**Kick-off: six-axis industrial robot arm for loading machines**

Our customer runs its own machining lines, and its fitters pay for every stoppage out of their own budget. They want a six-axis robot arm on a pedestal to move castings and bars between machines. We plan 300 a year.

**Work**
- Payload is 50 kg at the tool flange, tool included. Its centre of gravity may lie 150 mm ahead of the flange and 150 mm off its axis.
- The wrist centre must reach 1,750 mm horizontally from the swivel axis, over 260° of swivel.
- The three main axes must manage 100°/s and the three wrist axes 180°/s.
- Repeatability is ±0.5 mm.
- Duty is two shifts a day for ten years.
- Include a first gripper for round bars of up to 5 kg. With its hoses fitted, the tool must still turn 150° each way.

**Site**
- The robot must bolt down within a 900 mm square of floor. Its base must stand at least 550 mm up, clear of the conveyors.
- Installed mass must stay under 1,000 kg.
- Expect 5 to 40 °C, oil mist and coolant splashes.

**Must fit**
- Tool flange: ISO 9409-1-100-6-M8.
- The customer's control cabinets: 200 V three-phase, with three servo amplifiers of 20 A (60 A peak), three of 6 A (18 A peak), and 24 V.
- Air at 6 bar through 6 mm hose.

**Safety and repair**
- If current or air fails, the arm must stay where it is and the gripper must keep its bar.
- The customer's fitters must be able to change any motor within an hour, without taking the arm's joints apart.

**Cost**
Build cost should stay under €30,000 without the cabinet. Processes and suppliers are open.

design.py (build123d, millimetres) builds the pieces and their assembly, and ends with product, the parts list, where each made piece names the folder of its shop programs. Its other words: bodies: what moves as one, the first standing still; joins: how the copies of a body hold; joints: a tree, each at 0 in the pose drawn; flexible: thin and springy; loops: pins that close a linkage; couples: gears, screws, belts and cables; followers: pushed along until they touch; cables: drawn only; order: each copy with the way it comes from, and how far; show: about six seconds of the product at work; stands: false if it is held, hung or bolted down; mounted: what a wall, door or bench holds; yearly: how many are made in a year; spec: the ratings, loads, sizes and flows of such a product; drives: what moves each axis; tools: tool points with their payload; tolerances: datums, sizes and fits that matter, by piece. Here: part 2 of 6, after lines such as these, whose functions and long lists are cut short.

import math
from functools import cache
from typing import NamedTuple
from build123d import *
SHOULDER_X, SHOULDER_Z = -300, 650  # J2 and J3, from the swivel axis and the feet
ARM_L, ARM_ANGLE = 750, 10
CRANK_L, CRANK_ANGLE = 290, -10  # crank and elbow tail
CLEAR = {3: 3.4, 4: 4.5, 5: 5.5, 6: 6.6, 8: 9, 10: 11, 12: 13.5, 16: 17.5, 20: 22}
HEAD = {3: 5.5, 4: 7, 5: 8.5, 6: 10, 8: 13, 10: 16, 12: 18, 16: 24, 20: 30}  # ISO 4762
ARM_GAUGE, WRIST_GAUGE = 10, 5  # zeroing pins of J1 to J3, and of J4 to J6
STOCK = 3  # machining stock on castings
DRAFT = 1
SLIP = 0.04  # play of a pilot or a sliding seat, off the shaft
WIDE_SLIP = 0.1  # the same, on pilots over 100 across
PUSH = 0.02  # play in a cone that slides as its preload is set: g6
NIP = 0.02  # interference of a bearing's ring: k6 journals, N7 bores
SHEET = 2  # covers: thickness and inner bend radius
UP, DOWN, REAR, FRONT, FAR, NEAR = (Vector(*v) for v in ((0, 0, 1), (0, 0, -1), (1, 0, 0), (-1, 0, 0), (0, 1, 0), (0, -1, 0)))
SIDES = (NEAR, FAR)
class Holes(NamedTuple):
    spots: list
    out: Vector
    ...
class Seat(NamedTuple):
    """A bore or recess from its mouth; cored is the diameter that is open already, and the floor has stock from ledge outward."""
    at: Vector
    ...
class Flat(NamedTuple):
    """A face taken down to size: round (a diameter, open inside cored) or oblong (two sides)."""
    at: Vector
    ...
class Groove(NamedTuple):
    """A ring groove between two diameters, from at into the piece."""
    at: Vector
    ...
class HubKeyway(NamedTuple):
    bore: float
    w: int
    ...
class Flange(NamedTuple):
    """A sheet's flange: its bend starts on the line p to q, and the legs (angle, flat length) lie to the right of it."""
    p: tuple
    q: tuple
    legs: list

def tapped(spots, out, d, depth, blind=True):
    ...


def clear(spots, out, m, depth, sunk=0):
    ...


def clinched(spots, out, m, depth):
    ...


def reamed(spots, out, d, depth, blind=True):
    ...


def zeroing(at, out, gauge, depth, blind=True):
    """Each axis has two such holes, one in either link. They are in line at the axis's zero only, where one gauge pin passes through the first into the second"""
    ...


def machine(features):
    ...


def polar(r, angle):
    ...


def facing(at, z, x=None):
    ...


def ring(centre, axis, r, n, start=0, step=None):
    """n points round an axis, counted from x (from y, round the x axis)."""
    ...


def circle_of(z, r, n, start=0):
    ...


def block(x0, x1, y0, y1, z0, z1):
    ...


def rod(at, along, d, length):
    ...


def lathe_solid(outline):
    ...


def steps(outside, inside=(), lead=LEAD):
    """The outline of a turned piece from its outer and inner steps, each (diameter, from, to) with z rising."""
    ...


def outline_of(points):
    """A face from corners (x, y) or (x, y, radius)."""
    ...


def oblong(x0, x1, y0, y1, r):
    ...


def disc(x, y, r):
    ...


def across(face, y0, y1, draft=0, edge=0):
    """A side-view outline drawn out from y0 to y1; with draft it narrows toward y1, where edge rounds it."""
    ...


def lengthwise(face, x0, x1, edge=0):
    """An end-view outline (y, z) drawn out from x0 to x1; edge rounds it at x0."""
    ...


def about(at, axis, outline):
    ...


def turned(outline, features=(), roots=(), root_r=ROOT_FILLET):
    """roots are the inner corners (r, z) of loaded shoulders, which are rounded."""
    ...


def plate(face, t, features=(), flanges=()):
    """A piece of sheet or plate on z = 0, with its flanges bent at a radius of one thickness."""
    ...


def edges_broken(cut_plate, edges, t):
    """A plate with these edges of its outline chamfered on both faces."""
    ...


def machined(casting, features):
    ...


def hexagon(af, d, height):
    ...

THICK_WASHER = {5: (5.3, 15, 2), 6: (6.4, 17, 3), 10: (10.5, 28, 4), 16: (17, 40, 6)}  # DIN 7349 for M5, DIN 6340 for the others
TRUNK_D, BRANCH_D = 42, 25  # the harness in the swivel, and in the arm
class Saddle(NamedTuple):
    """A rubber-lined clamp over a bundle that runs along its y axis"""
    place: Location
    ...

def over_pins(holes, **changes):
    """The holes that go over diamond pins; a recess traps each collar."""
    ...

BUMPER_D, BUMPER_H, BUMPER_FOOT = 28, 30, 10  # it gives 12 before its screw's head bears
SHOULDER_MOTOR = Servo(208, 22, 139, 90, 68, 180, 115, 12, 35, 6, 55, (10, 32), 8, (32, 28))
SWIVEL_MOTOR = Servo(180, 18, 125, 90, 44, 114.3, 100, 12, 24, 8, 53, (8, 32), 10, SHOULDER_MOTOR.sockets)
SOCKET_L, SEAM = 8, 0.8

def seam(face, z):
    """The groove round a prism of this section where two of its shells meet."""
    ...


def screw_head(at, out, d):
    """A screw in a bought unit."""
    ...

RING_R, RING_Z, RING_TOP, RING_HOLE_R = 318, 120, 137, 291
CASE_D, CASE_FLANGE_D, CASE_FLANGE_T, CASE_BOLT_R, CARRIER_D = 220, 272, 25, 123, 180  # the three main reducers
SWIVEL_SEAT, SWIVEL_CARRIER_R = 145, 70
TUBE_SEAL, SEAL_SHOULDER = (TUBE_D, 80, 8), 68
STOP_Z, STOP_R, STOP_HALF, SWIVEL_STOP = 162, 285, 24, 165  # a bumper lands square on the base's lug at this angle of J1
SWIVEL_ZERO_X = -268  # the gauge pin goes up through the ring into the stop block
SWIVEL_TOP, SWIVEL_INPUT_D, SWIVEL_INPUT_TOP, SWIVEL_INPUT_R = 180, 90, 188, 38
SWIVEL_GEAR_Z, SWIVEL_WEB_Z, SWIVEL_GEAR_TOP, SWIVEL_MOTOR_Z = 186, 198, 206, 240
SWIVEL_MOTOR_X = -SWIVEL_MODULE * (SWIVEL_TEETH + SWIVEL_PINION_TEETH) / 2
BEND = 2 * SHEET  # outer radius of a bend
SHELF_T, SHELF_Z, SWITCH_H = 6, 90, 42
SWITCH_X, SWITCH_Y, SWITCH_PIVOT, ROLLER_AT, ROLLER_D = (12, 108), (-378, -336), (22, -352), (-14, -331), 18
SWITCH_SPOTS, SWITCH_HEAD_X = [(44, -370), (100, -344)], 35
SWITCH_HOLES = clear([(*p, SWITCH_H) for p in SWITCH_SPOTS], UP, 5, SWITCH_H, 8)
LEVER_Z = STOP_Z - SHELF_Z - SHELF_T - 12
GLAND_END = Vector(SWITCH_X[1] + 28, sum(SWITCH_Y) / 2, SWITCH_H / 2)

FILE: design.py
def make_limit_switch():
    with BuildPart() as switch:
        extrude(oblong(*SWITCH_X, *SWITCH_Y, 4), SWITCH_H)
        chamfer(switch.faces().sort_by(Axis.Z)[-1].edges(), 2)
        add([seam(oblong(*SWITCH_X, *SWITCH_Y, 4), SWITCH_H - 8), block(SWITCH_HEAD_X, SWITCH_HEAD_X + SEAM, *SWITCH_Y, SWITCH_H - 3, SWITCH_H)], mode=Mode.SUBTRACT)  # lid and head
        add([screw_head((x, y, SWITCH_H), UP, 7) for (x, _), (_, y) in zip(SWITCH_SPOTS, SWITCH_SPOTS[::-1])])
        add([rod((*SWITCH_PIVOT, SWITCH_H), UP, 16, LEVER_Z - SWITCH_H - 0.2), rod(GLAND_END, FRONT, 17, 29), rod(GLAND_END - REAR * 14, FRONT, 25, 15)])
        add(rod((*SWITCH_PIVOT, SWITCH_H - 10), UP, 8.1, 30), mode=Mode.SUBTRACT)
        machine([SWITCH_HOLES])
    return switch.part


def make_switch_lever():
    with BuildPart() as lever:
        with BuildSketch(Plane.XY.offset(LEVER_Z)):
            with BuildLine():
                path = Line(SWITCH_PIVOT, ROLLER_AT)
            SlotArc(path, 11)
        extrude(amount=6)
        add([rod((*SWITCH_PIVOT, SWITCH_H - 9.9), UP, 8, LEVER_Z - SWITCH_H + 19), rod((*ROLLER_AT, LEVER_Z + 6), UP, ROLLER_D, 10)])
    return lever.part


# ---------------------------------------------------------------- turret; heights from the feet
SKIRT_R, SKIRT_Z, TURRET_WALL, FLOOR_UNDER, WELL_FLOOR, RIM_Z, FRONT_RIM_Z = 248, 139, 9, 221, 232, 372, 435
CHEEK_OUT, CHEEK_IN, BOSS_R, BOSS_FACE, CASE_SEAT, PLATE_D = 228, 142, 155, 238, 190, 278
LEDGE_Z, TURRET_REAR, TURRET_REAR_HALF, TURRET_FRONT = 238, 250, 127, -252
CHEEK = [(-203, LEDGE_Z, 22), (60, LEDGE_Z), (92, 330), (100, 404), (-184, 745), (-390, 560), (-345, 504, 60), (-288, 419, 200), (-245, 344, 150), (-224, 272, 80)]
CHEEK_ROOM = [(-196, LEDGE_Z + 9, 14), (50, LEDGE_Z + 9), (78, 330), (84, 406, 8), (-190, 735), (-385, 568), (-335, 508), (-278, 423, 200), (-235, 348, 150), (-214, 276, 70)]
TOP_EYE, REAR_EYE, EYE_Y, EYE_BOSS_D = (-382, 806), (118, 424), 203, 48
EYE_TURNS = (0, 75, 30, 100)  # as they come tight
LEAD_HOLE, LEAD_HOLE_D = (-237, 461), 46
PAD_X, PAD_Z, PAD_H = (-168, 54), (314, 378), 4
CHEEK_SPOTS, EAR_SPOT = [(-178, 464), (-161, 445), (-181, 532), (-204, 510)], (-158, 598)  # the gauge pins of J2 and J3 pass the ears
FRONT_BUMPER = Vector(-276, 0, 385)
PLATE_SCREW_ANGLES = [a + b for a in (0, 90, 180, 270) for b in (-11.25, 11.25)]
CASE_SCREW_ANGLES = [a + 45 for a in PLATE_SCREW_ANGLES]  # eight more under the motor plate, with their heads on the steel case
SHOULDER = Vector(SHOULDER_X, 0, SHOULDER_Z)
EAR = Vector(EAR_SPOT[0], 0, EAR_SPOT[1]) - SHOULDER


class ArmStop(NamedTuple):
    """At this angle of J2, a lug on the arm's hub lands square on a bumper, which lies beyond it (way 1) or before it (-1) round the shoulder."""
    at: float
    angle: float
    r: float
    y: float
    way: int
    foot: list  # of the bumper's post

    def spot(self, out, off):
        return SHOULDER + Vector(self.r + out, self.y, self.way * off).rotate(Axis.Y, -self.angle)

    def post(self):
        return [(p.X, p.Z) for p in (self.spot(17, BUMPER_H), self.spot(-16, BUMPER_H), self.spot(-16, BUMPER_H + POST_T))] + self.foot

    def tap(self):
        return tapped([self.spot(0, BUMPER_H)], self.spot(0, 0) - self.spot(0, 1), 8, 18)

    def lug(self):
        outline = [(r, -self.way * off, *more) for r, off, *more in ((122, 0), (self.r + 13, 0, 2), (self.r + 9, 18, 6), (96, 76))]
        return Rot(0, ARM_ANGLE + self.at - self.angle, 0) * across(outline_of(outline), self.y + 23, self.y - 15)


# Overtravel stops of J2 and J3 stand on a beam that runs from cheek to cheek behind the front wall's rim, and meet just past the ranges
POST_T, POST_HALF, STOP_BEAM = 26, 19, [(-293, 433), (-264, 449, 4), (-232, 410, 4), (-262, 385)]
ARM_STOPS = [ArmStop(-11, 290, 168, -6, -1, [(-289, 428), (-243, 352), (-232, 400, 30)]), ArmStop(141, 259, 146, -44, 1, [(-236, 414), (-289, 428)])]
CRANK_STOP, CRANK_STOP_AT = -30.5, Vector(168, -85, -68)
AT_CRANK_STOP = Pos(SHOULDER) * Rot(0, -CRANK_ANGLE - CRANK_STOP, 0)
ARM_STOP_TAPS = [stop.tap() for stop in ARM_STOPS]
CRANK_STOP_TAP = tapped([(AT_CRANK_STOP * Pos(CRANK_STOP_AT + DOWN * (BUMPER_H - 0.7))).position], Plane(AT_CRANK_STOP).z_dir, 8, 18)
CASE_DOWELS = [reamed(ring(SHOULDER + side * CASE_SEAT, side, CASE_BOLT_R, 2), side, 10, 16) for side in SIDES]
BOARD_W, BOARD_H, BOARD_T, BOARD_Z, STANDOFF_L = 150, 70, 1.6, 240, 10
BOARD_SPOTS = [(a * (BOARD_W / 2 - 5), b * (BOARD_H / 2 - 5)) for a in (-1, 1) for b in (-1, 1)]
BOX_EAR_Y, BOX_EAR_Z = 112, (238, 322)
STOP_BOLT_Y, STOP_BOLT_Z, GUARD_Z = (-12, 12), 194.5, 206
STOP_DOWELS = reamed([(TURRET_FRONT, y, STOP_Z) for y in STOP_BOLT_Y], FRONT, 12, 25)  # on the line of the blow
SWIVEL_MOTOR_AT = Vector(SWIVEL_MOTOR_X, 0, SWIVEL_MOTOR_Z)
EYE_TAPS = tapped([(x, side.Y * EYE_Y, z) for x, z in (TOP_EYE, REAR_EYE) for side in SIDES], UP, 20, 34)
BOX_TAPS = tapped([(TURRET_REAR, side.Y * BOX_EAR_Y, z) for side in SIDES for z in BOX_EAR_Z], REAR, 5, 11)
BOARD_TAPS = tapped([(TURRET_REAR, y, BOARD_Z + z) for y, z in BOARD_SPOTS], REAR, 3, 7)
GUARD_TAPS = tapped([(TURRET_FRONT, y, GUARD_Z + 18) for y in (-18, 18)], FRONT, 6, 11)
CAM_ANGLE, CAM_FEET, CAM_PAD_R, CAM_PAD_Z, CAM_FOOT_HALF, CAM_SCREWS = 87, (-18, 18), 252, 186, 20, [(y, 206) for y in (-11, 11)]
CAM_TAPS = [tapped([Vector(CAM_PAD_R, *p).rotate(Axis.Z, CAM_ANGLE + foot) for p in CAM_SCREWS], REAR.rotate(Axis.Z, CAM_ANGLE + foot), 6, 14, False) for foot in CAM_FEET]
STAY_T, STAY_X, STAY_Y, STAY_Z = 3, 119, (-114, 40), 325  # the harness's stay in the well
STAY_TAPS = tapped([(STAY_X + 19, y, WELL_FLOOR) for y in (-55, 25)], UP, 5, WELL_FLOOR - FLOOR_UNDER, False)
SWIVEL_NIPPLE, SWIVEL_OUTLET = (tapped([(*p, WELL_FLOOR)], UP, m, WELL_FLOOR - FLOOR_UNDER, False) for p, m in (((70, -70), 6), ((20, 100), 8)))
FRONT_BUMPER_TAP = tapped([FRONT_BUMPER], FRONT, 8, 18)
DRAIN_HOLES = Holes([(x, side.Y * y, WELL_FLOOR) for x, y in ((215, 25), (180, 70), (150, 120), (110, 120), (-100, 125)) for side in SIDES], UP, 8, WELL_FLOOR - FLOOR_UNDER)
CHEEK_TAPS = [taps for side in SIDES for taps in (tapped([(x, side.Y * CHEEK_OUT, z) for x, z in CHEEK_SPOTS], side, 8, TURRET_WALL, False),
                                                  tapped([(x, side.Y * (CHEEK_OUT + PAD_H), z) for x in PAD_X for z in PAD_Z], side, 10, PAD_H + TURRET_WALL, False))]
SWIVEL_MOTOR_PAD = [Flat(SWIVEL_MOTOR_AT, UP, (166, 166)), Seat(SWIVEL_MOTOR_AT, UP, SWIVEL_MOTOR.pilot, 6, 108)]
EYE_SEATS = [Flat(Vector(p), UP, EYE_BOSS_D + 4) for p in EYE_TAPS.spots]
TURRET_CUTS = [
    Flat(Vector(0, 0, SWIVEL_SEAT), DOWN, 290, CASE_D - 2 * STOCK), Seat(Vector(0, 0, SWIVEL_SEAT), DOWN, CASE_D, SWIVEL_TOP - SWIVEL_SEAT + 1, CASE_D - 2 * STOCK, 1),
    Seat(Vector(0, 0, FLOOR_UNDER), DOWN, TUBE_SEAL[1], TUBE_SEAL[2], SEAL_SHOULDER), tapped(circle_of(SWIVEL_SEAT, CASE_BOLT_R, 12, 15), DOWN, 10, 18),
    *SWIVEL_MOTOR_PAD, *[tapped(ring(SWIVEL_MOTOR_AT, UP, SWIVEL_MOTOR.bolt_r, 2, start, 90), UP, 12, depth, blind) for start, depth, blind in ((135, 21, True), (-45, SWIVEL_MOTOR_Z - FLOOR_UNDER, False))], *EYE_SEATS, EYE_TAPS, *CHEEK_TAPS,
    *[cut for side in SIDES for cut in (
        Flat(SHOULDER + side * BOSS_FACE, side, 2 * BOSS_R + 4, PLATE_D - 2 * STOCK), Seat(SHOULDER + side * BOSS_FACE, side, PLATE_D, BOSS_FACE - CASE_SEAT, PLATE_D - 2 * STOCK, 1, CASE_D - 2 * STOCK),
        Seat(SHOULDER + side * CASE_SEAT, side, CASE_D, 27, CASE_D - 2 * STOCK, 1),
        tapped([p for a in PLATE_SCREW_ANGLES + CASE_SCREW_ANGLES for p in ring(SHOULDER + side * CASE_SEAT, side, CASE_BOLT_R, 1, a)], side, 10, 26, False),
        zeroing(SHOULDER + EAR + side * BOSS_FACE, side, ARM_GAUGE, BOSS_FACE - CHEEK_IN, False))],
    *CAM_TAPS, STAY_TAPS, SWIVEL_NIPPLE, SWIVEL_OUTLET, BOX_TAPS, BOARD_TAPS, GUARD_TAPS, FRONT_BUMPER_TAP, *CASE_DOWELS, *ARM_STOP_TAPS, CRANK_STOP_TAP,
    STOP_DOWELS, tapped([(TURRET_FRONT, y, STOP_BOLT_Z) for y in STOP_BOLT_Y], FRONT, 10, 21)]


@cache
def turret_casting():
    inside, wall_in = SKIRT_R - TURRET_WALL, CHEEK_OUT - TURRET_WALL
    with BuildPart() as turret:
        with BuildPart():  # skirt, flattened to the cheeks above the ledge
            with BuildSketch(Plane.XZ):
                add(outline_of([(0, SKIRT_Z), (SKIRT_R, SKIRT_Z, 3), (SKIRT_R, RIM_Z, 3), (0, RIM_Z)]))
            revolve(axis=Axis.Z)
            for side in SIDES:
                add(lengthwise(outline_of([(side.Y * y, *z) for y, *z in ((CHEEK_OUT, RIM_Z + 1), (CHEEK_OUT, LEDGE_Z, 8), (SKIRT_R + 1, LEDGE_Z - 8), (SKIRT_R + 1, RIM_Z + 1))]), -SKIRT_R, SKIRT_R), mode=Mode.SUBTRACT)
        add([across(outline_of(CHEEK), 0, side.Y * CHEEK_OUT, 0, 6) for side in SIDES])
        add(lengthwise(oblong(-TURRET_REAR_HALF, TURRET_REAR_HALF, STOP_Z + 24, RIM_Z - 1, 6), 180, TURRET_REAR))
        with BuildSketch(Plane.XY.offset(STOP_Z + 30)) as blend:  # the rear block runs out into the skirt
            Circle(SKIRT_R)
            Rectangle(TURRET_REAR - 2, 2 * TURRET_REAR_HALF, align=(Align.MIN, Align.CENTER))
            fillet(blend.vertices().filter_by(lambda v: abs(abs(v.Y) - TURRET_REAR_HALF) < 0.1 and 0 < v.X < TURRET_REAR - 10), 25)
            with Locations((170, 0)):
                Rectangle(SKIRT_R, 2 * SKIRT_R, align=(Align.MIN, Align.CENTER), mode=Mode.INTERSECT)
        extrude(amount=RIM_Z - STOP_Z - 38)
        add(lengthwise(oblong(-34, 34, SKIRT_Z + 3, GUARD_Z + 32, 6), TURRET_FRONT, -225))
        add([Rot(0, 0, CAM_ANGLE + foot) * lengthwise(oblong(-CAM_FOOT_HALF - 3, CAM_FOOT_HALF + 3, CAM_PAD_Z, CAM_PAD_Z + 34, 5), SKIRT_R - 6, CAM_PAD_R) for foot in CAM_FEET])
        add(rod(FRONT_BUMPER, REAR, 38, 32))
        with BuildPart(mode=Mode.SUBTRACT):  # the well, and the cheeks' hollows, which open into it
            with BuildSketch(Plane.XY.offset(WELL_FLOOR)):
                Circle(inside - 1)
                Rectangle(2 * SKIRT_R, 2 * wall_in, mode=Mode.INTERSECT)
            extrude(amount=RIM_Z - WELL_FLOOR - 10)
            add(across(outline_of(CHEEK_ROOM), wall_in, -wall_in))
            add(across(outline_of([(-230, RIM_Z - 12), (130, RIM_Z - 12), (130, 900), (-480, 900), (-480, FRONT_RIM_Z), (-230, FRONT_RIM_Z)]), CHEEK_IN, -CHEEK_IN))
            with BuildPart():
                add(rod((0, 0, RIM_Z - 12), UP, 2 * inside - 2, 14))
                add(block(102, SKIRT_R, -SKIRT_R, SKIRT_R, 0, 900), mode=Mode.INTERSECT)
        for side in SIDES:
            add(about(SHOULDER, side, [(0, CHEEK_IN), (BOSS_R - 3, CHEEK_IN), (BOSS_R, CHEEK_IN + 3), (BOSS_R, BOSS_FACE - 2), (BOSS_R - 2, BOSS_FACE + STOCK), (0, BOSS_FACE + STOCK)]))
            add(rod((TOP_EYE[0], side.Y * EYE_Y, 750), UP, EYE_BOSS_D, TOP_EYE[1] + STOCK - 750))
            add(block(TOP_EYE[0], SHOULDER_X + 4, side.Y * (EYE_Y - 23), side.Y * (EYE_Y + 23), 760, TOP_EYE[1] - 2))
            add(about((REAR_EYE[0], side.Y * EYE_Y, 0), UP, [(0, 335), (6, 335), (EYE_BOSS_D / 2, RIM_Z + 4), (EYE_BOSS_D / 2, REAR_EYE[1] + STOCK), (0, REAR_EYE[1] + STOCK)]))
            face = side.Y * (CHEEK_OUT - 2), side.Y * (CHEEK_OUT + PAD_H)
            add([across(oblong(x - 16, x + 16, PAD_Z[0] - 18, PAD_Z[1] + 18, 15), *face, 10) for x in PAD_X])
            add([across(disc(*EAR_SPOT, 21), side.Y * (CHEEK_OUT - 16), side.Y * BOSS_FACE), across(disc(*EAR_SPOT, 12), side.Y * (CHEEK_IN + 1), side.Y * (CHEEK_OUT - 2))])
            plate_r, case_r = PLATE_D / 2 - STOCK, CASE_D / 2 - STOCK
            add(about(SHOULDER, side, [(0, CHEEK_IN - 1), (BOSS_R - 10, CHEEK_IN - 1), (BOSS_R - 13, CASE_SEAT - 26), (case_r, CASE_SEAT - 26), (case_r, CASE_SEAT + STOCK), (plate_r, CASE_SEAT + STOCK), (plate_r, BOSS_FACE + 5), (0, BOSS_FACE + 5)]), mode=Mode.SUBTRACT)
            add(across(disc(*LEAD_HOLE, LEAD_HOLE_D / 2), side.Y * (wall_in - 1), side.Y * SKIRT_R), mode=Mode.SUBTRACT)
            add(across(oblong(-66, -8, LEDGE_Z + 1, 279, 8), side.Y * (wall_in - 1), side.Y * SKIRT_R), mode=Mode.SUBTRACT)  # drain window
        add([across(outline_of(STOP_BEAM), wall_in + 2, -wall_in - 2), *[across(outline_of(stop.post()), stop.y + POST_HALF, stop.y - POST_HALF) for stop in ARM_STOPS],
             rod(CRANK_STOP_TAP.spots[0], -CRANK_STOP_TAP.out, 32, 44)])
        add(lengthwise(oblong(-100, 100, WELL_FLOOR, RIM_Z - 12, 8), 180, TURRET_REAR - 12), mode=Mode.SUBTRACT)
        add(lengthwise(oblong(-85, 85, 292, 352, 12), 205, TURRET_REAR + 1), mode=Mode.SUBTRACT)  # cable way into the box
        with BuildPart(mode=Mode.SUBTRACT):  # pockets between the ribs under the floor
            with BuildSketch(Plane.XZ):
                add(outline_of([(0, SKIRT_Z - 1), (inside, SKIRT_Z - 1), (inside, FLOOR_UNDER, 8), (124, FLOOR_UNDER, 8), (124, 186), (140, 172), (140, SWIVEL_SEAT - STOCK), (0, SWIVEL_SEAT - STOCK)]))
            revolve(axis=Axis.Z)
            with PolarLocations(0, 6, start_angle=30):
                add(block(100, SKIRT_R, -4, 4, 160, WELL_FLOOR), mode=Mode.SUBTRACT)
            add([rod((SWIVEL_MOTOR_X, 0, 158), UP, 82, 70), block(-SKIRT_R, -219, -28, 28, SKIRT_Z + 8, WELL_FLOOR)], mode=Mode.SUBTRACT)
            add([rod(p - UP * 32, UP, 28, 20) for p in ring(SWIVEL_MOTOR_AT, UP, SWIVEL_MOTOR.bolt_r, 4, 45)], mode=Mode.SUBTRACT)
        extrude(Plane.XY.offset(WELL_FLOOR - 1) * oblong(SWIVEL_MOTOR_X - 82, SWIVEL_MOTOR_X + 82, -82, 82, 11), SWIVEL_MOTOR_Z + STOCK - WELL_FLOOR + 1)
        case_r, seal_r = CASE_D / 2 - STOCK, SEAL_SHOULDER / 2  # gear chamber
        add(lathe_solid([(0, SKIRT_Z), (case_r, SKIRT_Z), (case_r, SWIVEL_TOP - 2), (114, SWIVEL_TOP), (114, FLOOR_UNDER), (seal_r, FLOOR_UNDER), (seal_r, WELL_FLOOR + 1), (0, WELL_FLOOR + 1)]), mode=Mode.SUBTRACT)
        add(about((SWIVEL_MOTOR_X, 0, 0), UP, [(0, 168), (18, 168), (32, 182), (32, 228), (54, 233), (54, SWIVEL_MOTOR_Z + 5), (0, SWIVEL_MOTOR_Z + 5)]), mode=Mode.SUBTRACT)
    return turret.part


def make_turret():
    return machined(turret_casting(), [DRAIN_HOLES, *TURRET_CUTS])


# Swivel stop and its guard. The cam trips the switch 2 degrees past each end of the range and holds it down as far as the stop. The block is built as seen from the near side.
STOP_NOSE, STOP_UNDER, STOP_STEP, STOP_TOP, STOP_BACK_T = -STOP_R - 18, 144, 179, 204, 22
STOP_BLOCK = outline_of([(TURRET_FRONT, STOP_UNDER), (TURRET_FRONT, STOP_TOP), (TURRET_FRONT - STOP_BACK_T, STOP_TOP), (TURRET_FRONT - STOP_BACK_T, STOP_STEP, 7), (STOP_NOSE, STOP_STEP), (STOP_NOSE, STOP_UNDER)])
STOP_BOLTS = clear([(TURRET_FRONT - STOP_BACK_T, STOP_BOLT_Z, STOP_HALF + y) for y in STOP_BOLT_Y], FRONT, 10, STOP_BACK_T)
STOP_TAPS = [tapped([(-STOP_R, STOP_Z, STOP_HALF * (1 + way.Z))], way, 8, 18) for way in (UP, DOWN)]
STOP_BLOCK_DOWELS = reamed([(x, z, STOP_HALF + y) for x, y, z in STOP_DOWELS.spots], REAR, STOP_DOWELS.d, 17)
STOP_BLOCK_HOLES = [STOP_BOLTS, *STOP_TAPS, STOP_BLOCK_DOWELS]
STOP_BLOCK_ZERO = zeroing((SWIVEL_ZERO_X, STOP_UNDER, STOP_HALF), NEAR, ARM_GAUGE, 8)
GUARD_T, GUARD_HALF = 3, 32
GUARD = outline_of([(TURRET_FRONT - 2 * GUARD_T, -GUARD_HALF), (TURRET_FRONT - 2 * GUARD_T, GUARD_HALF), (-RING_R, GUARD_HALF, 4), (-RING_R, -GUARD_HALF, 4)])
GUARD_FLANGES = [Flange((TURRET_FRONT - 2 * GUARD_T, -GUARD_HALF), (TURRET_FRONT - 2 * GUARD_T, GUARD_HALF), [(90, 23)])]
GUARD_HOLES = clear([(TURRET_FRONT - GUARD_T, y, z - GUARD_Z) for _, y, z in GUARD_TAPS.spots], FRONT, 6, GUARD_T)
DOG_H, DOG_BACK = 24, 22 - RING_R  # the dog under the guard's tip is for a zone switch, which a user may set on the ring
ZONE_DOG = outline_of([(DOG_BACK, 2 - GUARD_HALF), (DOG_BACK, GUARD_HALF - 2), (2 - RING_R, GUARD_HALF - 2), (-RING_R - 8, 8), (-RING_R - 8, -8), (2 - RING_R, 2 - GUARD_HALF)])
DOG_TAPS = tapped([(DOG_BACK - 10, y, DOG_H) for y in (-12, 12)], UP, 5, 10)
DOG_HOLES = clear([(x, y, GUARD_T) for x, y, _ in DOG_TAPS.spots], UP, 5, GUARD_T)
# the cam runs outside the lug and the ring's holes, and its feet bridge them; toe and dwell as radius and half angle
CAM_Z, CAM_IN, CAM_BEND_R, CAM_TOE, CAM_DWELL = 160, 311, 317, (316, 35), (338, 24)
CAM_FLANGES = [Flange(*[tuple(Vector(CAM_BEND_R, a * CAM_FOOT_HALF).rotate(Axis.Z, foot))[:2] for a in (1, -1)],
                      [(90, CAM_PAD_Z - CAM_Z - 3 * GUARD_T), (-90, CAM_BEND_R - CAM_PAD_R - 5 * GUARD_T), (90, 23)]) for foot in CAM_FEET]
CAM_HOLES = [clear([Vector(CAM_PAD_R + GUARD_T, y, z - CAM_Z).rotate(Axis.Z, foot) for y, z in CAM_SCREWS], REAR.rotate(Axis.Z, foot), 6, GUARD_T) for foot in CAM_FEET]

# the stay holds the trunk where it comes down from its arch, and the branch under the shoulder's loop; it is built as seen from the rear
STAY_SADDLES = [Saddle(facing((STAY_X, y, STAY_Z), REAR), d) for y, d in ((0, TRUNK_D), (-82, BRANCH_D))]
STAY_BEND_Z, STAY_TOP = WELL_FLOOR + 2 * STAY_T, STAY_Z + 12
STAY = outline_of([(STAY_Y[0], STAY_BEND_Z), (STAY_Y[1], STAY_BEND_Z), (STAY_Y[1], STAY_TOP, 6), (STAY_Y[0], STAY_TOP, 6)])
STAY_FLANGES = [Flange(*[(y, STAY_BEND_Z) for y in STAY_Y], [(90, 23)])]
STAY_NUTS = clinched([(p.Y, p.Z, 0) for saddle in STAY_SADDLES for p in saddle.spots()], DOWN, 5, STAY_T)
STAY_HOLES = [STAY_NUTS, clear([(y, z + STAY_T, x + STAY_T - STAY_X) for x, y, z in STAY_TAPS.spots], FAR, 5, STAY_T)]


def switch_cam_outline():
    (toe_r, toe), (dwell_r, dwell) = CAM_TOE, CAM_DWELL
    with BuildSketch() as cam:
        with BuildLine():
            CenterArc((0, 0), dwell_r, -dwell, 2 * dwell)
            CenterArc((0, 0), CAM_IN, -toe, 2 * toe)
            for a in (-1, 1):
                Polyline(polar(dwell_r, a * dwell), polar(toe_r, a * toe), polar(CAM_IN, a * toe))
        make_face()
    return cam.face() if cam.face().normal_at().Z > 0 else -cam.face()


def switch_cam_track():
    """The ramps and the dwell, on which the roller runs."""
    return switch_cam_outline().edges().filter_by(lambda edge: (edge @ 0.5).length > CAM_TOE[0])


def make_switch_cam():
    return edges_broken(plate(switch_cam_outline(), GUARD_T, CAM_HOLES, CAM_FLANGES), switch_cam_track(), GUARD_T)


def make_harness_stay():
    return plate(STAY, STAY_T, STAY_HOLES, STAY_FLANGES)


def make_stop_block():
    return plate(STOP_BLOCK, 2 * STOP_HALF, [*STOP_BLOCK_HOLES, STOP_BLOCK_ZERO])


def make_stop_guard():
    return plate(GUARD, GUARD_T, [GUARD_HOLES, DOG_HOLES], GUARD_FLANGES)


def make_zone_dog():
    return plate(ZONE_DOG, DOG_H, [DOG_TAPS])


# battery box on the turret's rear: two side plates, a floor between them and a cover that wraps them
BATTERY_BOX = [(TURRET_REAR, 188), (372, 188), (372, 280), (298, 366), (TURRET_REAR, 366)]
BATTERY_HALF, TAB_W, TAB_L = 124, 20, 16
BATTERY_TABS = [(1, 18), (2, 17), (2, 97)]  # edge of the outline, and distance along it
BATTERY_REAR, BATTERY_UNDER = BATTERY_BOX[1]
BOX_FLOOR_SPOTS, BOX_FLOOR_HALF = [(x, BATTERY_UNDER + 16) for x in (287, 349)], BATTERY_HALF - SHEET - BEND
BOX_FLOOR_X = (TURRET_REAR + 1, BATTERY_REAR - BEND - 3)
BOX_FLOOR = outline_of([(x, a * BOX_FLOOR_HALF) for a in (-1, 1) for x in BOX_FLOOR_X[::-a]])
BOX_FLOOR_FLANGES = [Flange(*[(x, a * BOX_FLOOR_HALF) for x in BOX_FLOOR_X[::-a]], [(90, 20)]) for a in (-1, 1)]
BOX_FLOOR_NUTS = [clinched([(x, side.Y * (BATTERY_HALF - 2 * SHEET), z - BATTERY_UNDER) for x, z in BOX_FLOOR_SPOTS], -side, 4, SHEET) for side in SIDES]

def battery_edge(k):
    """An edge of the box's outline: its start, its direction and its outward normal."""
    along = (Vector(BATTERY_BOX[(k + 1) % 5]) - Vector(BATTERY_BOX[k])).normalized()
    return Vector(BATTERY_BOX[k]), along, along.cross(UP)


def battery_side(hand):
    """Outline, holes and tabs of a side plate; hand -1 is the mirrored one."""
    def handed(p):
        return Vector(p.X, hand * p.Y, p.Z)

    def tab(middle, along):
        return Flange(*[tuple(handed(middle + along * s * TAB_W / 2))[:2] for s in (-hand, hand)], [(90, TAB_L)])

    lift = UP * (BATTERY_HALF - BOX_EAR_Y)
    tabs = [(start + along * s - out * SHEET, along, out) for k, s in BATTERY_TABS for start, along, out in [battery_edge(k)]]
    ears = [Vector(TURRET_REAR, z) for z in BOX_EAR_Z]
    inset = Wire.make_polygon([handed(Vector(p) + FRONT * (SHEET if p[0] == TURRET_REAR else 0)) for p in BATTERY_BOX]).offset_2d(-SHEET - 0.5, kind=Kind.INTERSECTION)
    face = outline_of([(v.X, v.Y, 3) for v in (edge @ 0 for edge in inset.order_edges())])
    holes = [*[clinched([handed(p + lift - out * SHEET)], handed(-out), 4, SHEET) for p, _, out in tabs], clear([handed(p + lift + REAR * SHEET) for p in ears], REAR, 5, SHEET),
             clear([handed(Vector(p)) for p in BOX_FLOOR_SPOTS], DOWN, 4, SHEET)]
    return face, holes, [tab(p - out * BEND, along) for p, along, out in tabs] + [tab(p + REAR * BEND, NEAR) for p in ears]


def battery_cover():
    """Built on its rear face: x up from the box's lower corner, y across, z inward."""
    (x0, z0), (x1, _), (_, z2), (x3, z3), _ = BATTERY_BOX
    knee = math.degrees(math.atan2(x1 - x3, z3 - z2))
    first, second = (BEND * math.tan(math.radians(a / 2)) for a in (knee, 90 - knee))
    top, y = z2 - z0 - first, BATTERY_HALF
    flanges = [Flange((top, -y), (top, y), [(knee, math.hypot(x1 - x3, z3 - z2) - first - second), (90 - knee, x3 - x0 - second - 0.5)])]
    holes = [clear([(p.Y - z0, side.Y * BOX_EAR_Y, x1 - p.X) for side in SIDES], Vector(out.Y, 0, -out.X), 4, SHEET) for k, s in BATTERY_TABS for start, along, out in [battery_edge(k)] for p in [start + along * s]]
    return outline_of([(0, -y), (top, -y), (top, y), (0, y)]), holes, flanges


def make_far_box_side():
    face, holes, flanges = battery_side(1)
    return plate(face, SHEET, holes, flanges)


def make_near_box_side():
    face, holes, flanges = battery_side(-1)
    return plate(face, SHEET, holes, flanges)


def make_box_floor():
    return plate(BOX_FLOOR, SHEET, BOX_FLOOR_NUTS, BOX_FLOOR_FLANGES)


def make_box_cover():
    face, holes, flanges = battery_cover()
    return plate(face, SHEET, holes, flanges)


BOARD_HOLES = Holes([(*p, BOARD_T) for p in BOARD_SPOTS], UP, 3.2, BOARD_T)
BOARD_CELL = (-27.8, -20)  # the plus leg of its holder
HOLDER_HOLES = Holes([(BOARD_CELL[0] + x, BOARD_CELL[1] + y, BOARD_T) for x, y in ((2.75, 6), (49.23, -6))], UP, 2.64, BOARD_T)  # Keystone 2460, for one AA cell
BOARD_INLET, BOARD_OUTLETS = (-48, 20), [(-20 + 16 * k, 20) for k in range(6)]


def make_battery_board():
    return plate(outline_of([(a * BOARD_W / 2, b * BOARD_H / 2) for a, b in ((-1, -1), (1, -1), (1, 1), (-1, 1))]), BOARD_T, [BOARD_HOLES, HOLDER_HOLES])


def make_standoff():
    with BuildPart() as standoff:
        add(hexagon(5.5, 3, STANDOFF_L))
        add(rod((0, 0, -6), UP, 3, 9))
    return standoff.part


# J2 and J3: cycloidal reducers; z = 0 is the seat of the case, z runs inward
HUB_FACE, HUB_RECESS, HUB_BOLT_R = 139, 4, 62
OUTPUT_Z, PLATE_T = CASE_SEAT - HUB_FACE + HUB_RECESS, BOSS_FACE - CASE_SEAT - CASE_FLANGE_T
CASE_HOLES, CASE_BOLTS = (clear([p for a in angles for p in circle_of(-CASE_FLANGE_T, CASE_BOLT_R, 1, a)], DOWN, 10, CASE_FLANGE_T, sunk) for angles, sunk in ((PLATE_SCREW_ANGLES, 0), (CASE_SCREW_ANGLES, 11)))
OUTPUT_BACK, HUB_WALL, CASE_PILOT, CASE_PILOT_L = -20, 30, 170, 3
CARRIER_HOLES = clear(circle_of(OUTPUT_BACK, HUB_BOLT_R, 12, 15), DOWN, 12, OUTPUT_Z - OUTPUT_BACK, 13)
HUB_DOWELS = [reamed(ring(side * (HUB_FACE - HUB_RECESS), side, HUB_BOLT_R, 3), side, 12, 21) for side in SIDES]  # in the crank, in the lower arm
INPUT_D, INPUT_END = 52, 80  # from the motor's face
INPUT_SEAL = (INPUT_D, 68, 8)  # keeps the grease from the motor and its brake


def make_shoulder_reducer_case():
    recess = CASE_PILOT_L + 1 - CASE_FLANGE_T
    return turned(steps([(CASE_FLANGE_D, -CASE_FLANGE_T, 0), (CASE_D - WIDE_SLIP, 0, 45)], [(CASE_PILOT, -CASE_FLANGE_T, recess), (CARRIER_D - 19.9, recess, 10), (CARRIER_D + 0.1, 10, 45)]),
                  [CASE_HOLES, CASE_BOLTS, over_pins(CASE_DOWELS[0], spots=circle_of(0, CASE_BOLT_R, 2), out=UP)])


def make_shoulder_reducer_output():
    return turned(steps([(CARRIER_D - 20, OUTPUT_BACK, 10.1), (CARRIER_D - WIDE_SLIP, 10.1, OUTPUT_Z)], [(INPUT_D + 1, OUTPUT_BACK, 45), (0, 45, OUTPUT_Z)]),
                  [CARRIER_HOLES, over_pins(HUB_DOWELS[0], spots=circle_of(OUTPUT_Z, HUB_BOLT_R, 3), out=UP)])


def make_shoulder_reducer_input():
    motor = SHOULDER_MOTOR
    return turned(steps([(INPUT_D, motor.shoulder, INPUT_END)], [(motor.shaft, motor.shoulder, motor.reach + 1), (CLEAR[8], motor.reach + 1, INPUT_END)]), [HubKeyway(motor.shaft, 10, motor.shoulder, motor.reach)])


# motor plate: z = 0 lies on the reducer, z runs outward; its spigot centres the motor in the reducer's case, and its rim is clear of the turret
INPUT_SEAL_Z = INPUT_SEAL[2] - CASE_PILOT_L
MOTOR_PLATE = steps([(CASE_PILOT - SLIP, -CASE_PILOT_L, 0), (PLATE_D - 0.6, 0, PLATE_T)],
                    [(INPUT_SEAL[1], -CASE_PILOT_L, INPUT_SEAL_Z), (INPUT_D + 6, INPUT_SEAL_Z, PLATE_T - 5), (SHOULDER_MOTOR.pilot, PLATE_T - 5, PLATE_T)], 1)
PLATE_RING_D, CORD = 194, 3
PLATE_HOLES = clear([p for a in PLATE_SCREW_ANGLES for p in circle_of(PLATE_T, CASE_BOLT_R, 1, a)], UP, 10, PLATE_T, 12)
PLATE_NIPPLE, PLATE_OUTLET = tapped([(0, CASE_BOLT_R, PLATE_T)], UP, 6, 15), tapped([(0, -CASE_BOLT_R, PLATE_T)], UP, 8, 14)
GALLERY_R, GALLERY_Z = 72, 11  # the grease goes under the O-ring into the reducer, and out again on the other side
PLATE_PLUGS = [tapped([side * PLATE_D / 2 + UP * GALLERY_Z], side, 6, 8) for side in SIDES]
PLATE_GALLERY = [*[Holes(plug.spots, plug.out, 5, PLATE_D / 2 - GALLERY_R + 1, blind=True) for plug in PLATE_PLUGS], Holes(circle_of(-CASE_PILOT_L, GALLERY_R + 2, 2, 90), DOWN, 4, GALLERY_Z + CASE_PILOT_L, blind=True)]
PLATE_TAPS = tapped(circle_of(PLATE_T, SHOULDER_MOTOR.bolt_r, 4, 45), UP, 12, PLATE_T, False)
PLATE_GROOVE = Groove(Vector(), DOWN, PLATE_RING_D + CORD - 4, PLATE_RING_D + CORD + 4, 2.3)


def make_motor_plate():
    return turned(MOTOR_PLATE, [PLATE_HOLES, PLATE_TAPS, PLATE_NIPPLE, PLATE_OUTLET, *PLATE_PLUGS, *PLATE_GALLERY, PLATE_GROOVE])


# ---------------------------------------------------------------- lower arm: x from the shoulder to the elbow, y across
ARM_HALF, FORK_OUT, FORK_IN, FORK_FROM, ARM_WALL, BULKHEAD_T = 96, 120, 77, 585, 10, 16
HUB_R, NEAR_HUB_R, EYE_R = 150, 128, 69
HUB_FILLET = 16  # round the box where it meets the far hub, through which J2 drives it
ARM_SIDE = [(0, -33), (110, -33, 400), (250, -22, 400), (455, -19, 400), (ARM_L + 58, -80, EYE_R - 1), (ARM_L + 78, 57, EYE_R - 1), (340, 134, 300), (0, 127)]
ARM_ROOM = [(75, 75), (110, -20), (250, -10, 400), (455, -7, 400), (FORK_FROM - BULKHEAD_T, -27, 10), (FORK_FROM - BULKHEAD_T, 86, 10), (340, 122, 300), (0, 115)]  # it starts outside the support bearing's boss
ARM_BOSSES, ARM_BOSS_H = [(205, 93), (348, 95), (205, 13), (348, 15)], 3
ARM_RECESS, RECESS_DEEP = [(380, 110), (688, 62, 12), (673, 0, 60), (682, -44, 10), (455, -5, 300), (380, -5)], 6
COVER_X, COVER_HALF, COVER_Z, COVER_T = (298, 462), 70, -24, 3
COVER_SPOTS = [(x, y) for x in (COVER_X[0] + 8, COVER_X[1] - 8) for y in (8 - COVER_HALF, COVER_HALF - 8)]
ARM_BUMPERS = [Vector(272, -78, -28), Vector(502, -38, -38)]
ARM_ENTRY = (160, 262, -20, 70)  # the harness comes in here
ARM_WINDOW_R = 40  # wide corners for this entry and for the window under the cover, since J1 twists the box to and fro
SUPPORT = (100, 140, 20)  # sealed bearing between crank and lower arm, which takes the rod's force; the slow compound round its outer ring sets after both reducers hold their hubs
SUPPORT_BOSS_R, SUPPORT_BOSS_Y = SUPPORT[1] / 2 + 10, SUPPORT[2] + 7 - ARM_HALF  # round its seat, inside the hub
RELIEF_Y, RELIEF_Z = -62, -92  # the link rod passes the hub here at full stretch
ARM_SADDLE = Saddle(facing((sum(COVER_X) / 2, 15, 104), DOWN, FAR), BRANCH_D)
ARM_EAR, ARM_EAR_Y = EAR.rotate(Axis.Y, ARM_ANGLE), (HUB_FACE - 25, HUB_FACE - 3)  # a lug on the hub, for J2's gauge pin
CAP_D, CAP_T, CAP_PILOT = 116, 10, 56
CAP_SCREWS = [(6, 50, 8), (5, 36, 4)]  # thread, radius, count
ARM_COVER_TAPS = tapped([(*p, COVER_Z) for p in COVER_SPOTS], DOWN, 5, 10)
ARM_BUMPER_TAPS = tapped(ARM_BUMPERS, DOWN, 8, 18)
ARM_BOSS_TAPS = [tapped([(x, side.Y * (ARM_HALF + ARM_BOSS_H), z) for x, z in ARM_BOSSES], side, 8, ARM_BOSS_H + ARM_WALL + RECESS_DEEP / 2, False) for side in SIDES]
ARM_PADS = [Flat(Vector(p), FAR, 30) for p in ARM_BOSS_TAPS[1].spots]  # faced with the far bore, as the datum for the near one
ARM_CUTS = [
    Flat(FAR * HUB_FACE, FAR, 2 * HUB_R + 2, CARRIER_D - 2 * STOCK), Seat(FAR * HUB_FACE, FAR, CARRIER_D, HUB_RECESS, 60), tapped(ring(FAR * (HUB_FACE - HUB_RECESS), FAR, HUB_BOLT_R, 12, 15), FAR, 12, HUB_WALL, False),
    HUB_DOWELS[1], zeroing(ARM_EAR + FAR * ARM_EAR_Y[1], FAR, ARM_GAUGE, 12),
    Seat(NEAR * ARM_HALF, NEAR, SUPPORT[1] + WIDE_SLIP, SUPPORT[2] + 2, SUPPORT[1] - 8),
    *[cut for side in SIDES for face in [REAR * ARM_L + side * FORK_OUT] for cut in (
        Flat(face, side, CAP_D + 4, CAP_PILOT - 2 * STOCK), Seat(face, side, CAP_PILOT, FORK_OUT - FORK_IN + 1, CAP_PILOT - 2 * STOCK), *[tapped(ring(face, side, r, n), side, m, 15) for m, r, n in CAP_SCREWS],
        tapped(ring(face, side, 68, 2, 135, 90), side, 6, 10))],
    *ARM_BOSS_TAPS, ARM_COVER_TAPS, ARM_BUMPER_TAPS, tapped(ARM_SADDLE.spots(), DOWN, 5, 9)]


def arm_plan(inset, proud=0, flare=385):
    """The arm from above, less inset at each side, as a tall prism; before it flares it is wider by proud."""
    waist = ARM_HALF - inset + proud
    half = [(-200, waist), (flare, waist, 400), (650, FORK_OUT - inset, 400), (900, FORK_OUT - inset)]
    return Solid.extrude(Pos(0, 0, -200) * outline_of(half[::-1] + [(x, -y, *r) for x, y, *r in half]), UP * 400)


@cache
def lower_arm_casting():
    with BuildPart() as arm:
        add(across(outline_of(ARM_SIDE), -FORK_OUT - 1, FORK_OUT + 1))
        add(arm_plan(0), mode=Mode.INTERSECT)
        fillet([edge for edge in arm.edges() if min(abs((edge @ t).Y) for t in (0, 1)) > ARM_HALF - 1 and (edge @ 0.5).X > 1], 6)
        with BuildPart(mode=Mode.SUBTRACT):  # sunk panels in the sides, which run out where the flare begins
            add([across(outline_of(ARM_RECESS), side.Y * (FORK_OUT + 1), side.Y * (ARM_HALF - 10), 3) for side in SIDES])
            add(arm_plan(RECESS_DEEP, RECESS_DEEP + 1, 462), mode=Mode.SUBTRACT)
        add(about((0, 0, 0), FAR, [(0, -ARM_HALF), (NEAR_HUB_R - 5, -ARM_HALF), (NEAR_HUB_R - 1, 4 - ARM_HALF), (NEAR_HUB_R + 1, -22), (139, -22), (142, -19), (143, 0), (HUB_R + 1, 0), (HUB_R - 1.5, HUB_FACE - 2), (HUB_R - 4, HUB_FACE + STOCK),
                                   (CARRIER_D / 2 - STOCK, HUB_FACE + STOCK), (CARRIER_D / 2 - STOCK - 1, HUB_FACE - 1), (0, HUB_FACE - 1)]))
        fillet([edge for edge in arm.edges() for p in [edge @ 0.5] if 1 < p.Y < ARM_HALF + 1 and abs(math.hypot(p.X, p.Z) - HUB_R) < 1], HUB_FILLET)
        add([*[stop.lug() for stop in ARM_STOPS], across(disc(ARM_EAR.X, ARM_EAR.Z, 12), *ARM_EAR_Y)])
        add(block(-HUB_R, HUB_R, -ARM_HALF - 1, RELIEF_Y, -HUB_R, RELIEF_Z), mode=Mode.SUBTRACT)
        for side in SIDES:
            add([across(disc(x, z, 13), side.Y * (ARM_HALF - 2), side.Y * (ARM_HALF + ARM_BOSS_H) + STOCK * (side == FAR), 10) for x, z in ARM_BOSSES])
            add(across(disc(ARM_L, 0, CAP_D / 2 + 1), side.Y * (FORK_OUT - 2), side.Y * (FORK_OUT + STOCK), 5))
        with BuildPart(mode=Mode.SUBTRACT):  # the hollow
            add(across(outline_of(ARM_ROOM), FORK_OUT, -FORK_OUT))
            add(arm_plan(ARM_WALL + RECESS_DEEP / 2), mode=Mode.INTERSECT)
            add(about((0, 0, 0), FAR, [(0, -ARM_HALF - 1), (SUPPORT[1] / 2 - 4, -ARM_HALF - 1), (SUPPORT[1] / 2 - 4, SUPPORT_BOSS_Y), (SUPPORT_BOSS_R, SUPPORT_BOSS_Y), (SUPPORT_BOSS_R + 8, ARM_WALL - ARM_HALF),
                                       (NEAR_HUB_R - 11, ARM_WALL - ARM_HALF), (NEAR_HUB_R - 10, -19), (131, -9), (133, 6), (HUB_R - 11, 12),
                                       (HUB_R - 13, HUB_FACE - 14), (90, HUB_FACE - 14), (78, HUB_FACE - HUB_RECESS - HUB_WALL), (30, HUB_FACE - HUB_RECESS - HUB_WALL), (30, HUB_FACE + 5), (0, HUB_FACE + 5)]))
            add([block(-HUB_R, HUB_R, -ARM_HALF, RELIEF_Y + ARM_WALL, -HUB_R, RELIEF_Z + ARM_WALL), ARM_SADDLE.place * block(-30, 30, -7, 7, -16, 0)], mode=Mode.SUBTRACT)
        extrude(Plane.XY.offset(COVER_Z) * oblong(*COVER_X, -COVER_HALF, COVER_HALF, 8), 17)
        add([rod(p, UP, 32, 27) for p in ARM_BUMPERS])
        add([across(outline_of([(520, 98), (533, 107, 10), (575, 112, 4), (594, 88)]), side.Y * (FORK_IN + 1), side.Y * (FORK_IN + 25)) for side in SIDES])  # wedges over the roots of the fork
        extrude(Plane.XY.offset(-50) * oblong(COVER_X[0] + 16, COVER_X[1] - 16, 16 - COVER_HALF, COVER_HALF - 16, ARM_WINDOW_R), 52, mode=Mode.SUBTRACT)
        extrude(Plane.XY.offset(-50) * oblong(*ARM_ENTRY, ARM_WINDOW_R), 52, mode=Mode.SUBTRACT)
        extrude(Plane.XY.offset(-100) * oblong(FORK_FROM, ARM_L + 100, -FORK_IN, FORK_IN, 8), 250, mode=Mode.SUBTRACT)
        add(lengthwise(oblong(-55, 55, -12, 50, 12), FORK_FROM - BULKHEAD_T - 10, FORK_FROM + 1), mode=Mode.SUBTRACT)
        add(rod((ARM_L, -FORK_OUT - 5, 0), FAR, CAP_PILOT - 2 * STOCK, 2 * FORK_OUT + 10), mode=Mode.SUBTRACT)
    return arm.part


def make_lower_arm():
    return machined(lower_arm_casting(), ARM_PADS + ARM_CUTS)


ARM_COVER = oblong(*COVER_X, -COVER_HALF, COVER_HALF, 8)
ARM_COVER_HOLES = clear([(*p, 0) for p in COVER_SPOTS], DOWN, 5, COVER_T)


def make_arm_cover():
    return plate(ARM_COVER, COVER_T, [ARM_COVER_HOLES])


# Elbow pivot; z runs outward from the robot's middle plane. The near cap's axle runs through both taper roller bearings into the far cap,
# and one screw ties the fork's cheeks together. The shim at the axle's end sets the preload, and is reached by jacking off the far cap
LUG_HALF, ELBOW_BEARING, ELBOW_SEAL, ELBOW_CUP_Y = 74, (40, 68, 19), (50, 68, 8), 46
CONE_FACE, AXLE_D, AXLE_END, SHIM = ELBOW_CUP_Y + ELBOW_BEARING[2], ELBOW_BEARING[0] - PUSH, 107, (28, 40, 1)
CAP_OUTSIDE = [(ELBOW_SEAL[0], CONE_FACE, FORK_IN), (CAP_PILOT - SLIP, FORK_IN, FORK_OUT), (CAP_D, FORK_OUT, FORK_OUT + CAP_T)]
ELBOW_CAP = steps([(AXLE_D, -AXLE_END, CONE_FACE), *CAP_OUTSIDE], lead=1)
AXLE_CAP = steps(CAP_OUTSIDE, [(ELBOW_BEARING[0], CONE_FACE, AXLE_END + SHIM[2]), (CLEAR[20], AXLE_END + SHIM[2], FORK_OUT), (HEAD[20] + 3, FORK_OUT, FORK_OUT + CAP_T)])
AXLE_TAP = tapped([DOWN * AXLE_END], DOWN, 20, 46)
CAP_HOLES = [clear(circle_of(FORK_OUT + CAP_T, r, n), UP, m, CAP_T, 3) for m, r, n in CAP_SCREWS]
CAP_CUTS = [Flat(UP * (FORK_OUT + CAP_T - 1), UP, 78, stock=1), *CAP_HOLES, tapped(circle_of(FORK_OUT + CAP_T, 48, 2, 22.5), UP, 6, CAP_T, False)]  # the last two are for jacking screws


def make_elbow_cap():
    return turned(ELBOW_CAP, [*CAP_CUTS, AXLE_TAP], [(AXLE_D / 2, CONE_FACE)])


def make_axle_cap():
    return turned(AXLE_CAP, CAP_CUTS)


# ---------------------------------------------------------------- crank and link rod
ROD_Y, ROD_EYE_D, ROD_EYE_HALF, ROD_BEARING, ROD_SEAL, ROD_RIB = -84, 74, 27, (35, 55, 14), (45, 55, 7), 2  # bearings and seals
PIN_PLATE_Y, FINGER_Y, FINGER_T, PIN_PLATE_T, PIN_PLATE_HALF, PIN_PLATE_L = ROD_Y - ROD_EYE_HALF - 1, ROD_Y + ROD_EYE_HALF + 1, 28, 10, 34, 98
# A pin bears the rod alone, 30 kN at J3's peak torque. One M16, tightened to 100 kN, draws its shank into a blind seat and its flange onto a spot face
PIN_FLANGE_D, PIN_FLANGE_T, PIN_SPOT_D, PIN_SHANK_D, PIN_SHANK_L, PIN_GRIP = 70, 12, 80, 50, 32, 0.03
PIN_FACE_Y, PIN_BOSS_L = FINGER_Y + PIN_FLANGE_T, 53
PIN_BACK_Y, PIN_FLOOR_Y = PIN_FACE_Y + PIN_BOSS_L, PIN_FACE_Y + PIN_SHANK_L + 4
PIN_PILOT_L, PIN_SHIM = 4, (ROD_BEARING[0], ROD_SEAL[0], 0.5)  # the plate closes on the pin's tip, and the shim between it and the collar sets the preload
PIN_PLATE_SPOTS = [(s, w) for s in (66, 87) for w in (-19, 19)]
CRANK_PLATE_ANGLE, TAIL_PLATE_ANGLE = 200, 90


def from_pin(pin, angle, s, w):
    """The side-view point s along a pin plate and w across it."""
    return tuple(p + a + b for p, a, b in zip(pin, polar(s, angle), polar(w, angle + 90)))


def plate_block(pin, angle):
    return outline_of([(*from_pin(pin, angle, s, w), r) for s, w, r in ((55, -29, 9), (PIN_PLATE_L, -29, 4), (PIN_PLATE_L, 29, 4), (55, 29, 9))])


def pin_cuts(pin, angle, stock=STOCK):
    """What a crank or tail has for a rod's pin and its plate; the plate's pad and the pin's spot face are cut in one set-up."""
    def at(point, y):
        return Vector(point[0], y, point[1])

    core = PIN_SHANK_D - 2 * STOCK
    return [Flat(at(from_pin(pin, angle, 76, 0), PIN_PLATE_Y), NEAR, 76, stock=stock), Flat(at(pin, PIN_FACE_Y), NEAR, PIN_SPOT_D, core), Seat(at(pin, PIN_FACE_Y), NEAR, PIN_SHANK_D, PIN_SHANK_L + 1, core, 1),
            tapped([at(from_pin(pin, angle, *p), PIN_PLATE_Y) for p in PIN_PLATE_SPOTS], NEAR, 6, 16),
            Flat(at(pin, PIN_BACK_Y), FAR, THICK_WASHER[16][1] + 4), clear([at(pin, PIN_BACK_Y)], FAR, 16, PIN_BACK_Y - PIN_FLOOR_Y)]


def pin_core(pin):
    """What is cored out for a pin's flange and shank."""
    wide, narrow, face = PIN_SPOT_D / 2 + 2, PIN_SHANK_D / 2 - STOCK, PIN_FACE_Y - STOCK
    return about((pin[0], 0, pin[1]), FAR, [(0, FINGER_Y - 1), (wide, FINGER_Y - 1), (wide, face), (narrow, face), (narrow, PIN_FLOOR_Y), (0, PIN_FLOOR_Y)])


CRANK_PIN, CRANK_DISC_Y, CRANK_NECK_Y = (CRANK_L, 0), -125, -ARM_HALF - 3
CRANK_BRIDGE = [(136, 0, 4), (186, 14, 4), (186, CRANK_STOP_AT.Z, 4), (119, CRANK_STOP_AT.Z, 4), (134, -30, 60)]
CRANK_TOOLING = [Holes(ring(FAR * CRANK_DISC_Y, FAR, 126, 4, 45), FAR, 8, HUB_FACE - 1 + CRANK_DISC_Y), Holes([(CRANK_L - 49, PIN_BACK_Y + STOCK, 19)], FAR, 8, PIN_BACK_Y + STOCK - FINGER_Y)]  # they hold it on the mill
CRANK_ZERO = zeroing(EAR.rotate(Axis.Y, CRANK_ANGLE) + NEAR * (HUB_FACE - 1), NEAR, ARM_GAUGE, 12)
CRANK_CUTS = [Flat(NEAR * HUB_FACE, NEAR, 216, CARRIER_D - 2 * STOCK), Seat(NEAR * HUB_FACE, NEAR, CARRIER_D, HUB_RECESS, 80), tapped(ring(NEAR * (HUB_FACE - HUB_RECESS), NEAR, HUB_BOLT_R, 12, 15), NEAR, 12, HUB_FACE - HUB_RECESS + CRANK_NECK_Y, False),
              HUB_DOWELS[0], CRANK_ZERO, *pin_cuts(CRANK_PIN, CRANK_PLATE_ANGLE, HUB_FACE + PIN_PLATE_Y), Flat(FAR * (SUPPORT[2] + 1 - ARM_HALF), FAR, 110, 76),
              Groove(FAR * (SUPPORT[2] + 2 - ARM_HALF), FAR, SUPPORT[0] + NIP, SUPPORT[0] + 40, SUPPORT[2] + 1)]


@cache
def crank_casting():
    top = FINGER_Y + FINGER_T
    with BuildPart() as crank:
        add(about((0, 0, 0), FAR, [(41, 1 - HUB_FACE), (CARRIER_D / 2 - STOCK - 1, 1 - HUB_FACE), (CARRIER_D / 2 - STOCK, -HUB_FACE - STOCK), (105, -HUB_FACE - STOCK), (108, 1 - HUB_FACE), (HUB_R - 3, 1 - HUB_FACE), (HUB_R, 4 - HUB_FACE), (HUB_R, CRANK_DISC_Y - 3), (HUB_R - 3, CRANK_DISC_Y),
                                   (82, CRANK_DISC_Y), (76, CRANK_DISC_Y + 6), (75, CRANK_NECK_Y - 3), (72, CRANK_NECK_Y), (54, CRANK_NECK_Y), (53, SUPPORT[2] + 1 + STOCK - ARM_HALF), (41, SUPPORT[2] + 1 + STOCK - ARM_HALF)]))
        add(across(outline_of([(110, 56), (189, 17, 6), (189, -71, 6), (90, -98)]), CRANK_DISC_Y, 1 - HUB_FACE))
        add(across(outline_of(CRANK_BRIDGE), CRANK_DISC_Y - 1, top, DRAFT, 3))
        add(across(outline_of([(48, 44), (176, 12), (176, -62), (44, -50)]), CRANK_DISC_Y - 1, CRANK_NECK_Y - 5, DRAFT, 3))  # web
        add(across(plate_block(CRANK_PIN, CRANK_PLATE_ANGLE), PIN_PLATE_Y - STOCK, FINGER_Y + 1))
        add(across(outline_of([(180, 0), (205, 0), (215, -55), (180, -60)]), PIN_PLATE_Y + 2, FINGER_Y + 1))
        with BuildSketch(mode=Mode.PRIVATE) as finger:
            add(outline_of([(170, 8), (CRANK_L - 9, 37), (CRANK_L + 9, -37), (170, -65)]))
            with Locations(CRANK_PIN):
                Circle(PIN_SPOT_D / 2 - 1)
        add(across(finger.face(), FINGER_Y, top, DRAFT))
        add(across((finger.face() & oblong(CRANK_L - 76, CRANK_L + 50, -70, 70, 1)).faces()[0], FINGER_Y, PIN_BACK_Y + STOCK, DRAFT))
        add([pin_core(CRANK_PIN), block(CRANK_L - 33, CRANK_L + 50, FINGER_Y - 1, PIN_FACE_Y - STOCK, -70, 70)], mode=Mode.SUBTRACT)
    return crank.part


def make_crank():
    return machined(crank_casting(), CRANK_TOOLING + CRANK_CUTS)


ROD_DEEP, ROD_WEB_HALF, ROD_RIB_HALF = 40, 11, 17
ROD_PAD_L = 35
ROD_PAD_X = (56, ARM_L / 2 + 5, ARM_L - 56 - ROD_PAD_L)  # pads under the rod; the middle one takes the heat number
ROD_CUTS = [cut for x in (0, ARM_L) for side in SIDES for face in [REAR * x + side * ROD_EYE_HALF] for cut in (Flat(face, side, ROD_EYE_D + 2, 44), Seat(face, side, ROD_BEARING[1] - NIP, ROD_EYE_HALF - ROD_RIB, 47))]


@cache
def link_rod_casting():
    half = ROD_DEEP / 2
    rib = [(20, -half - 3), (58, -half, 20), (85, -5, 20), (ARM_L - 85, -5, 20), (ARM_L - 58, -half, 20), (ARM_L - 20, -half - 3)]
    web = [(20, -half - 6), (60, -half, 60), (ARM_L - 60, -half, 60), (ARM_L - 20, -half - 6)]
    with BuildPart() as link:
        for side in SIDES:
            add(across(outline_of(web + [(x, -z, *r) for x, z, *r in web[::-1]]), 0, side.Y * ROD_WEB_HALF, 2 * DRAFT, 3))
            add(across(outline_of(rib + [(x, -z, *r) for x, z, *r in rib[::-1]]), 0, side.Y * ROD_RIB_HALF, 3 * DRAFT, 2))
            add([across(oblong(x, x + ROD_PAD_L, -half - 3, -8, 2), 0, side.Y * (ROD_WEB_HALF + 1), 2 * DRAFT) for x in ROD_PAD_X])
            add([across(disc(x, 0, ROD_EYE_D / 2), 0, side.Y * (ROD_EYE_HALF + STOCK), DRAFT) for x in (0, ARM_L)])
        add([rod((x, -40, 0), FAR, 47, 80) for x in (0, ARM_L)], mode=Mode.SUBTRACT)
    return link.part


def make_link_rod():
    return machined(link_rod_casting(), ROD_CUTS)


# pin, collar and plate: z = 0 is the plate's inner face, z runs toward the near side
CONE_Z = ROD_EYE_HALF + 1 - ROD_RIB - ROD_BEARING[2]  # from the plate to the outer cone, and from the pin's flange to the inner one
PIN_FLANGE_Z, PIN_FACE_Z = PIN_PLATE_Y - FINGER_Y, PIN_PLATE_Y - PIN_FACE_Y
PIN_SHOULDER, PIN_END, PIN_JOURNAL, PIN_BOLT_R, PIN_FILLET = PIN_FLANGE_Z + CONE_Z, PIN_FACE_Z - PIN_SHANK_L, ROD_BEARING[0] - PUSH, 8, 0.6
ROD_PIN = steps([(PIN_SHANK_D + PIN_GRIP, PIN_END, PIN_FACE_Z), (PIN_FLANGE_D, PIN_FACE_Z, PIN_FLANGE_Z), (ROD_SEAL[0], PIN_FLANGE_Z, PIN_SHOULDER), (PIN_JOURNAL, PIN_SHOULDER, PIN_PILOT_L)])
ROD_PIN_TAPS, ROD_PIN_DRAW_TAP = tapped(circle_of(PIN_PILOT_L, PIN_BOLT_R, 4, 45), UP, 5, 14), tapped([UP * PIN_END], DOWN, 16, 31)
PIN_COLLAR = steps([(ROD_SEAL[0], -CONE_Z, -PIN_SHIM[2])], [(ROD_BEARING[0] + SLIP, -CONE_Z, -PIN_SHIM[2])])
PIN_PLATE = outline_of([(-PIN_PLATE_HALF, -PIN_PLATE_HALF, PIN_PLATE_HALF - 1), (PIN_PLATE_L, -PIN_PLATE_HALF, 8), (PIN_PLATE_L, PIN_PLATE_HALF, 8), (-PIN_PLATE_HALF, PIN_PLATE_HALF, PIN_PLATE_HALF - 1)])
PIN_PLATE_HOLES = [clear([(*p, PIN_PLATE_T) for p in PIN_PLATE_SPOTS], UP, 6, PIN_PLATE_T, 4), clear(circle_of(PIN_PLATE_T, PIN_BOLT_R, 4, 45), UP, 5, PIN_PLATE_T, 3)]
PIN_PLATE_SEAT = Seat(Vector(), DOWN, ROD_BEARING[0], PIN_PILOT_L)


def make_rod_pin():
    roots = [((PIN_SHANK_D + PIN_GRIP) / 2, PIN_FACE_Z), (ROD_SEAL[0] / 2, PIN_FLANGE_Z), (PIN_JOURNAL / 2, PIN_SHOULDER)]
    return turned(ROD_PIN, [ROD_PIN_TAPS, ROD_PIN_DRAW_TAP], roots, PIN_FILLET)


def make_pin_collar():
    return turned(PIN_COLLAR)


def make_pin_plate():
    return plate(PIN_PLATE, PIN_PLATE_T, [*PIN_PLATE_HOLES, PIN_PLATE_SEAT])
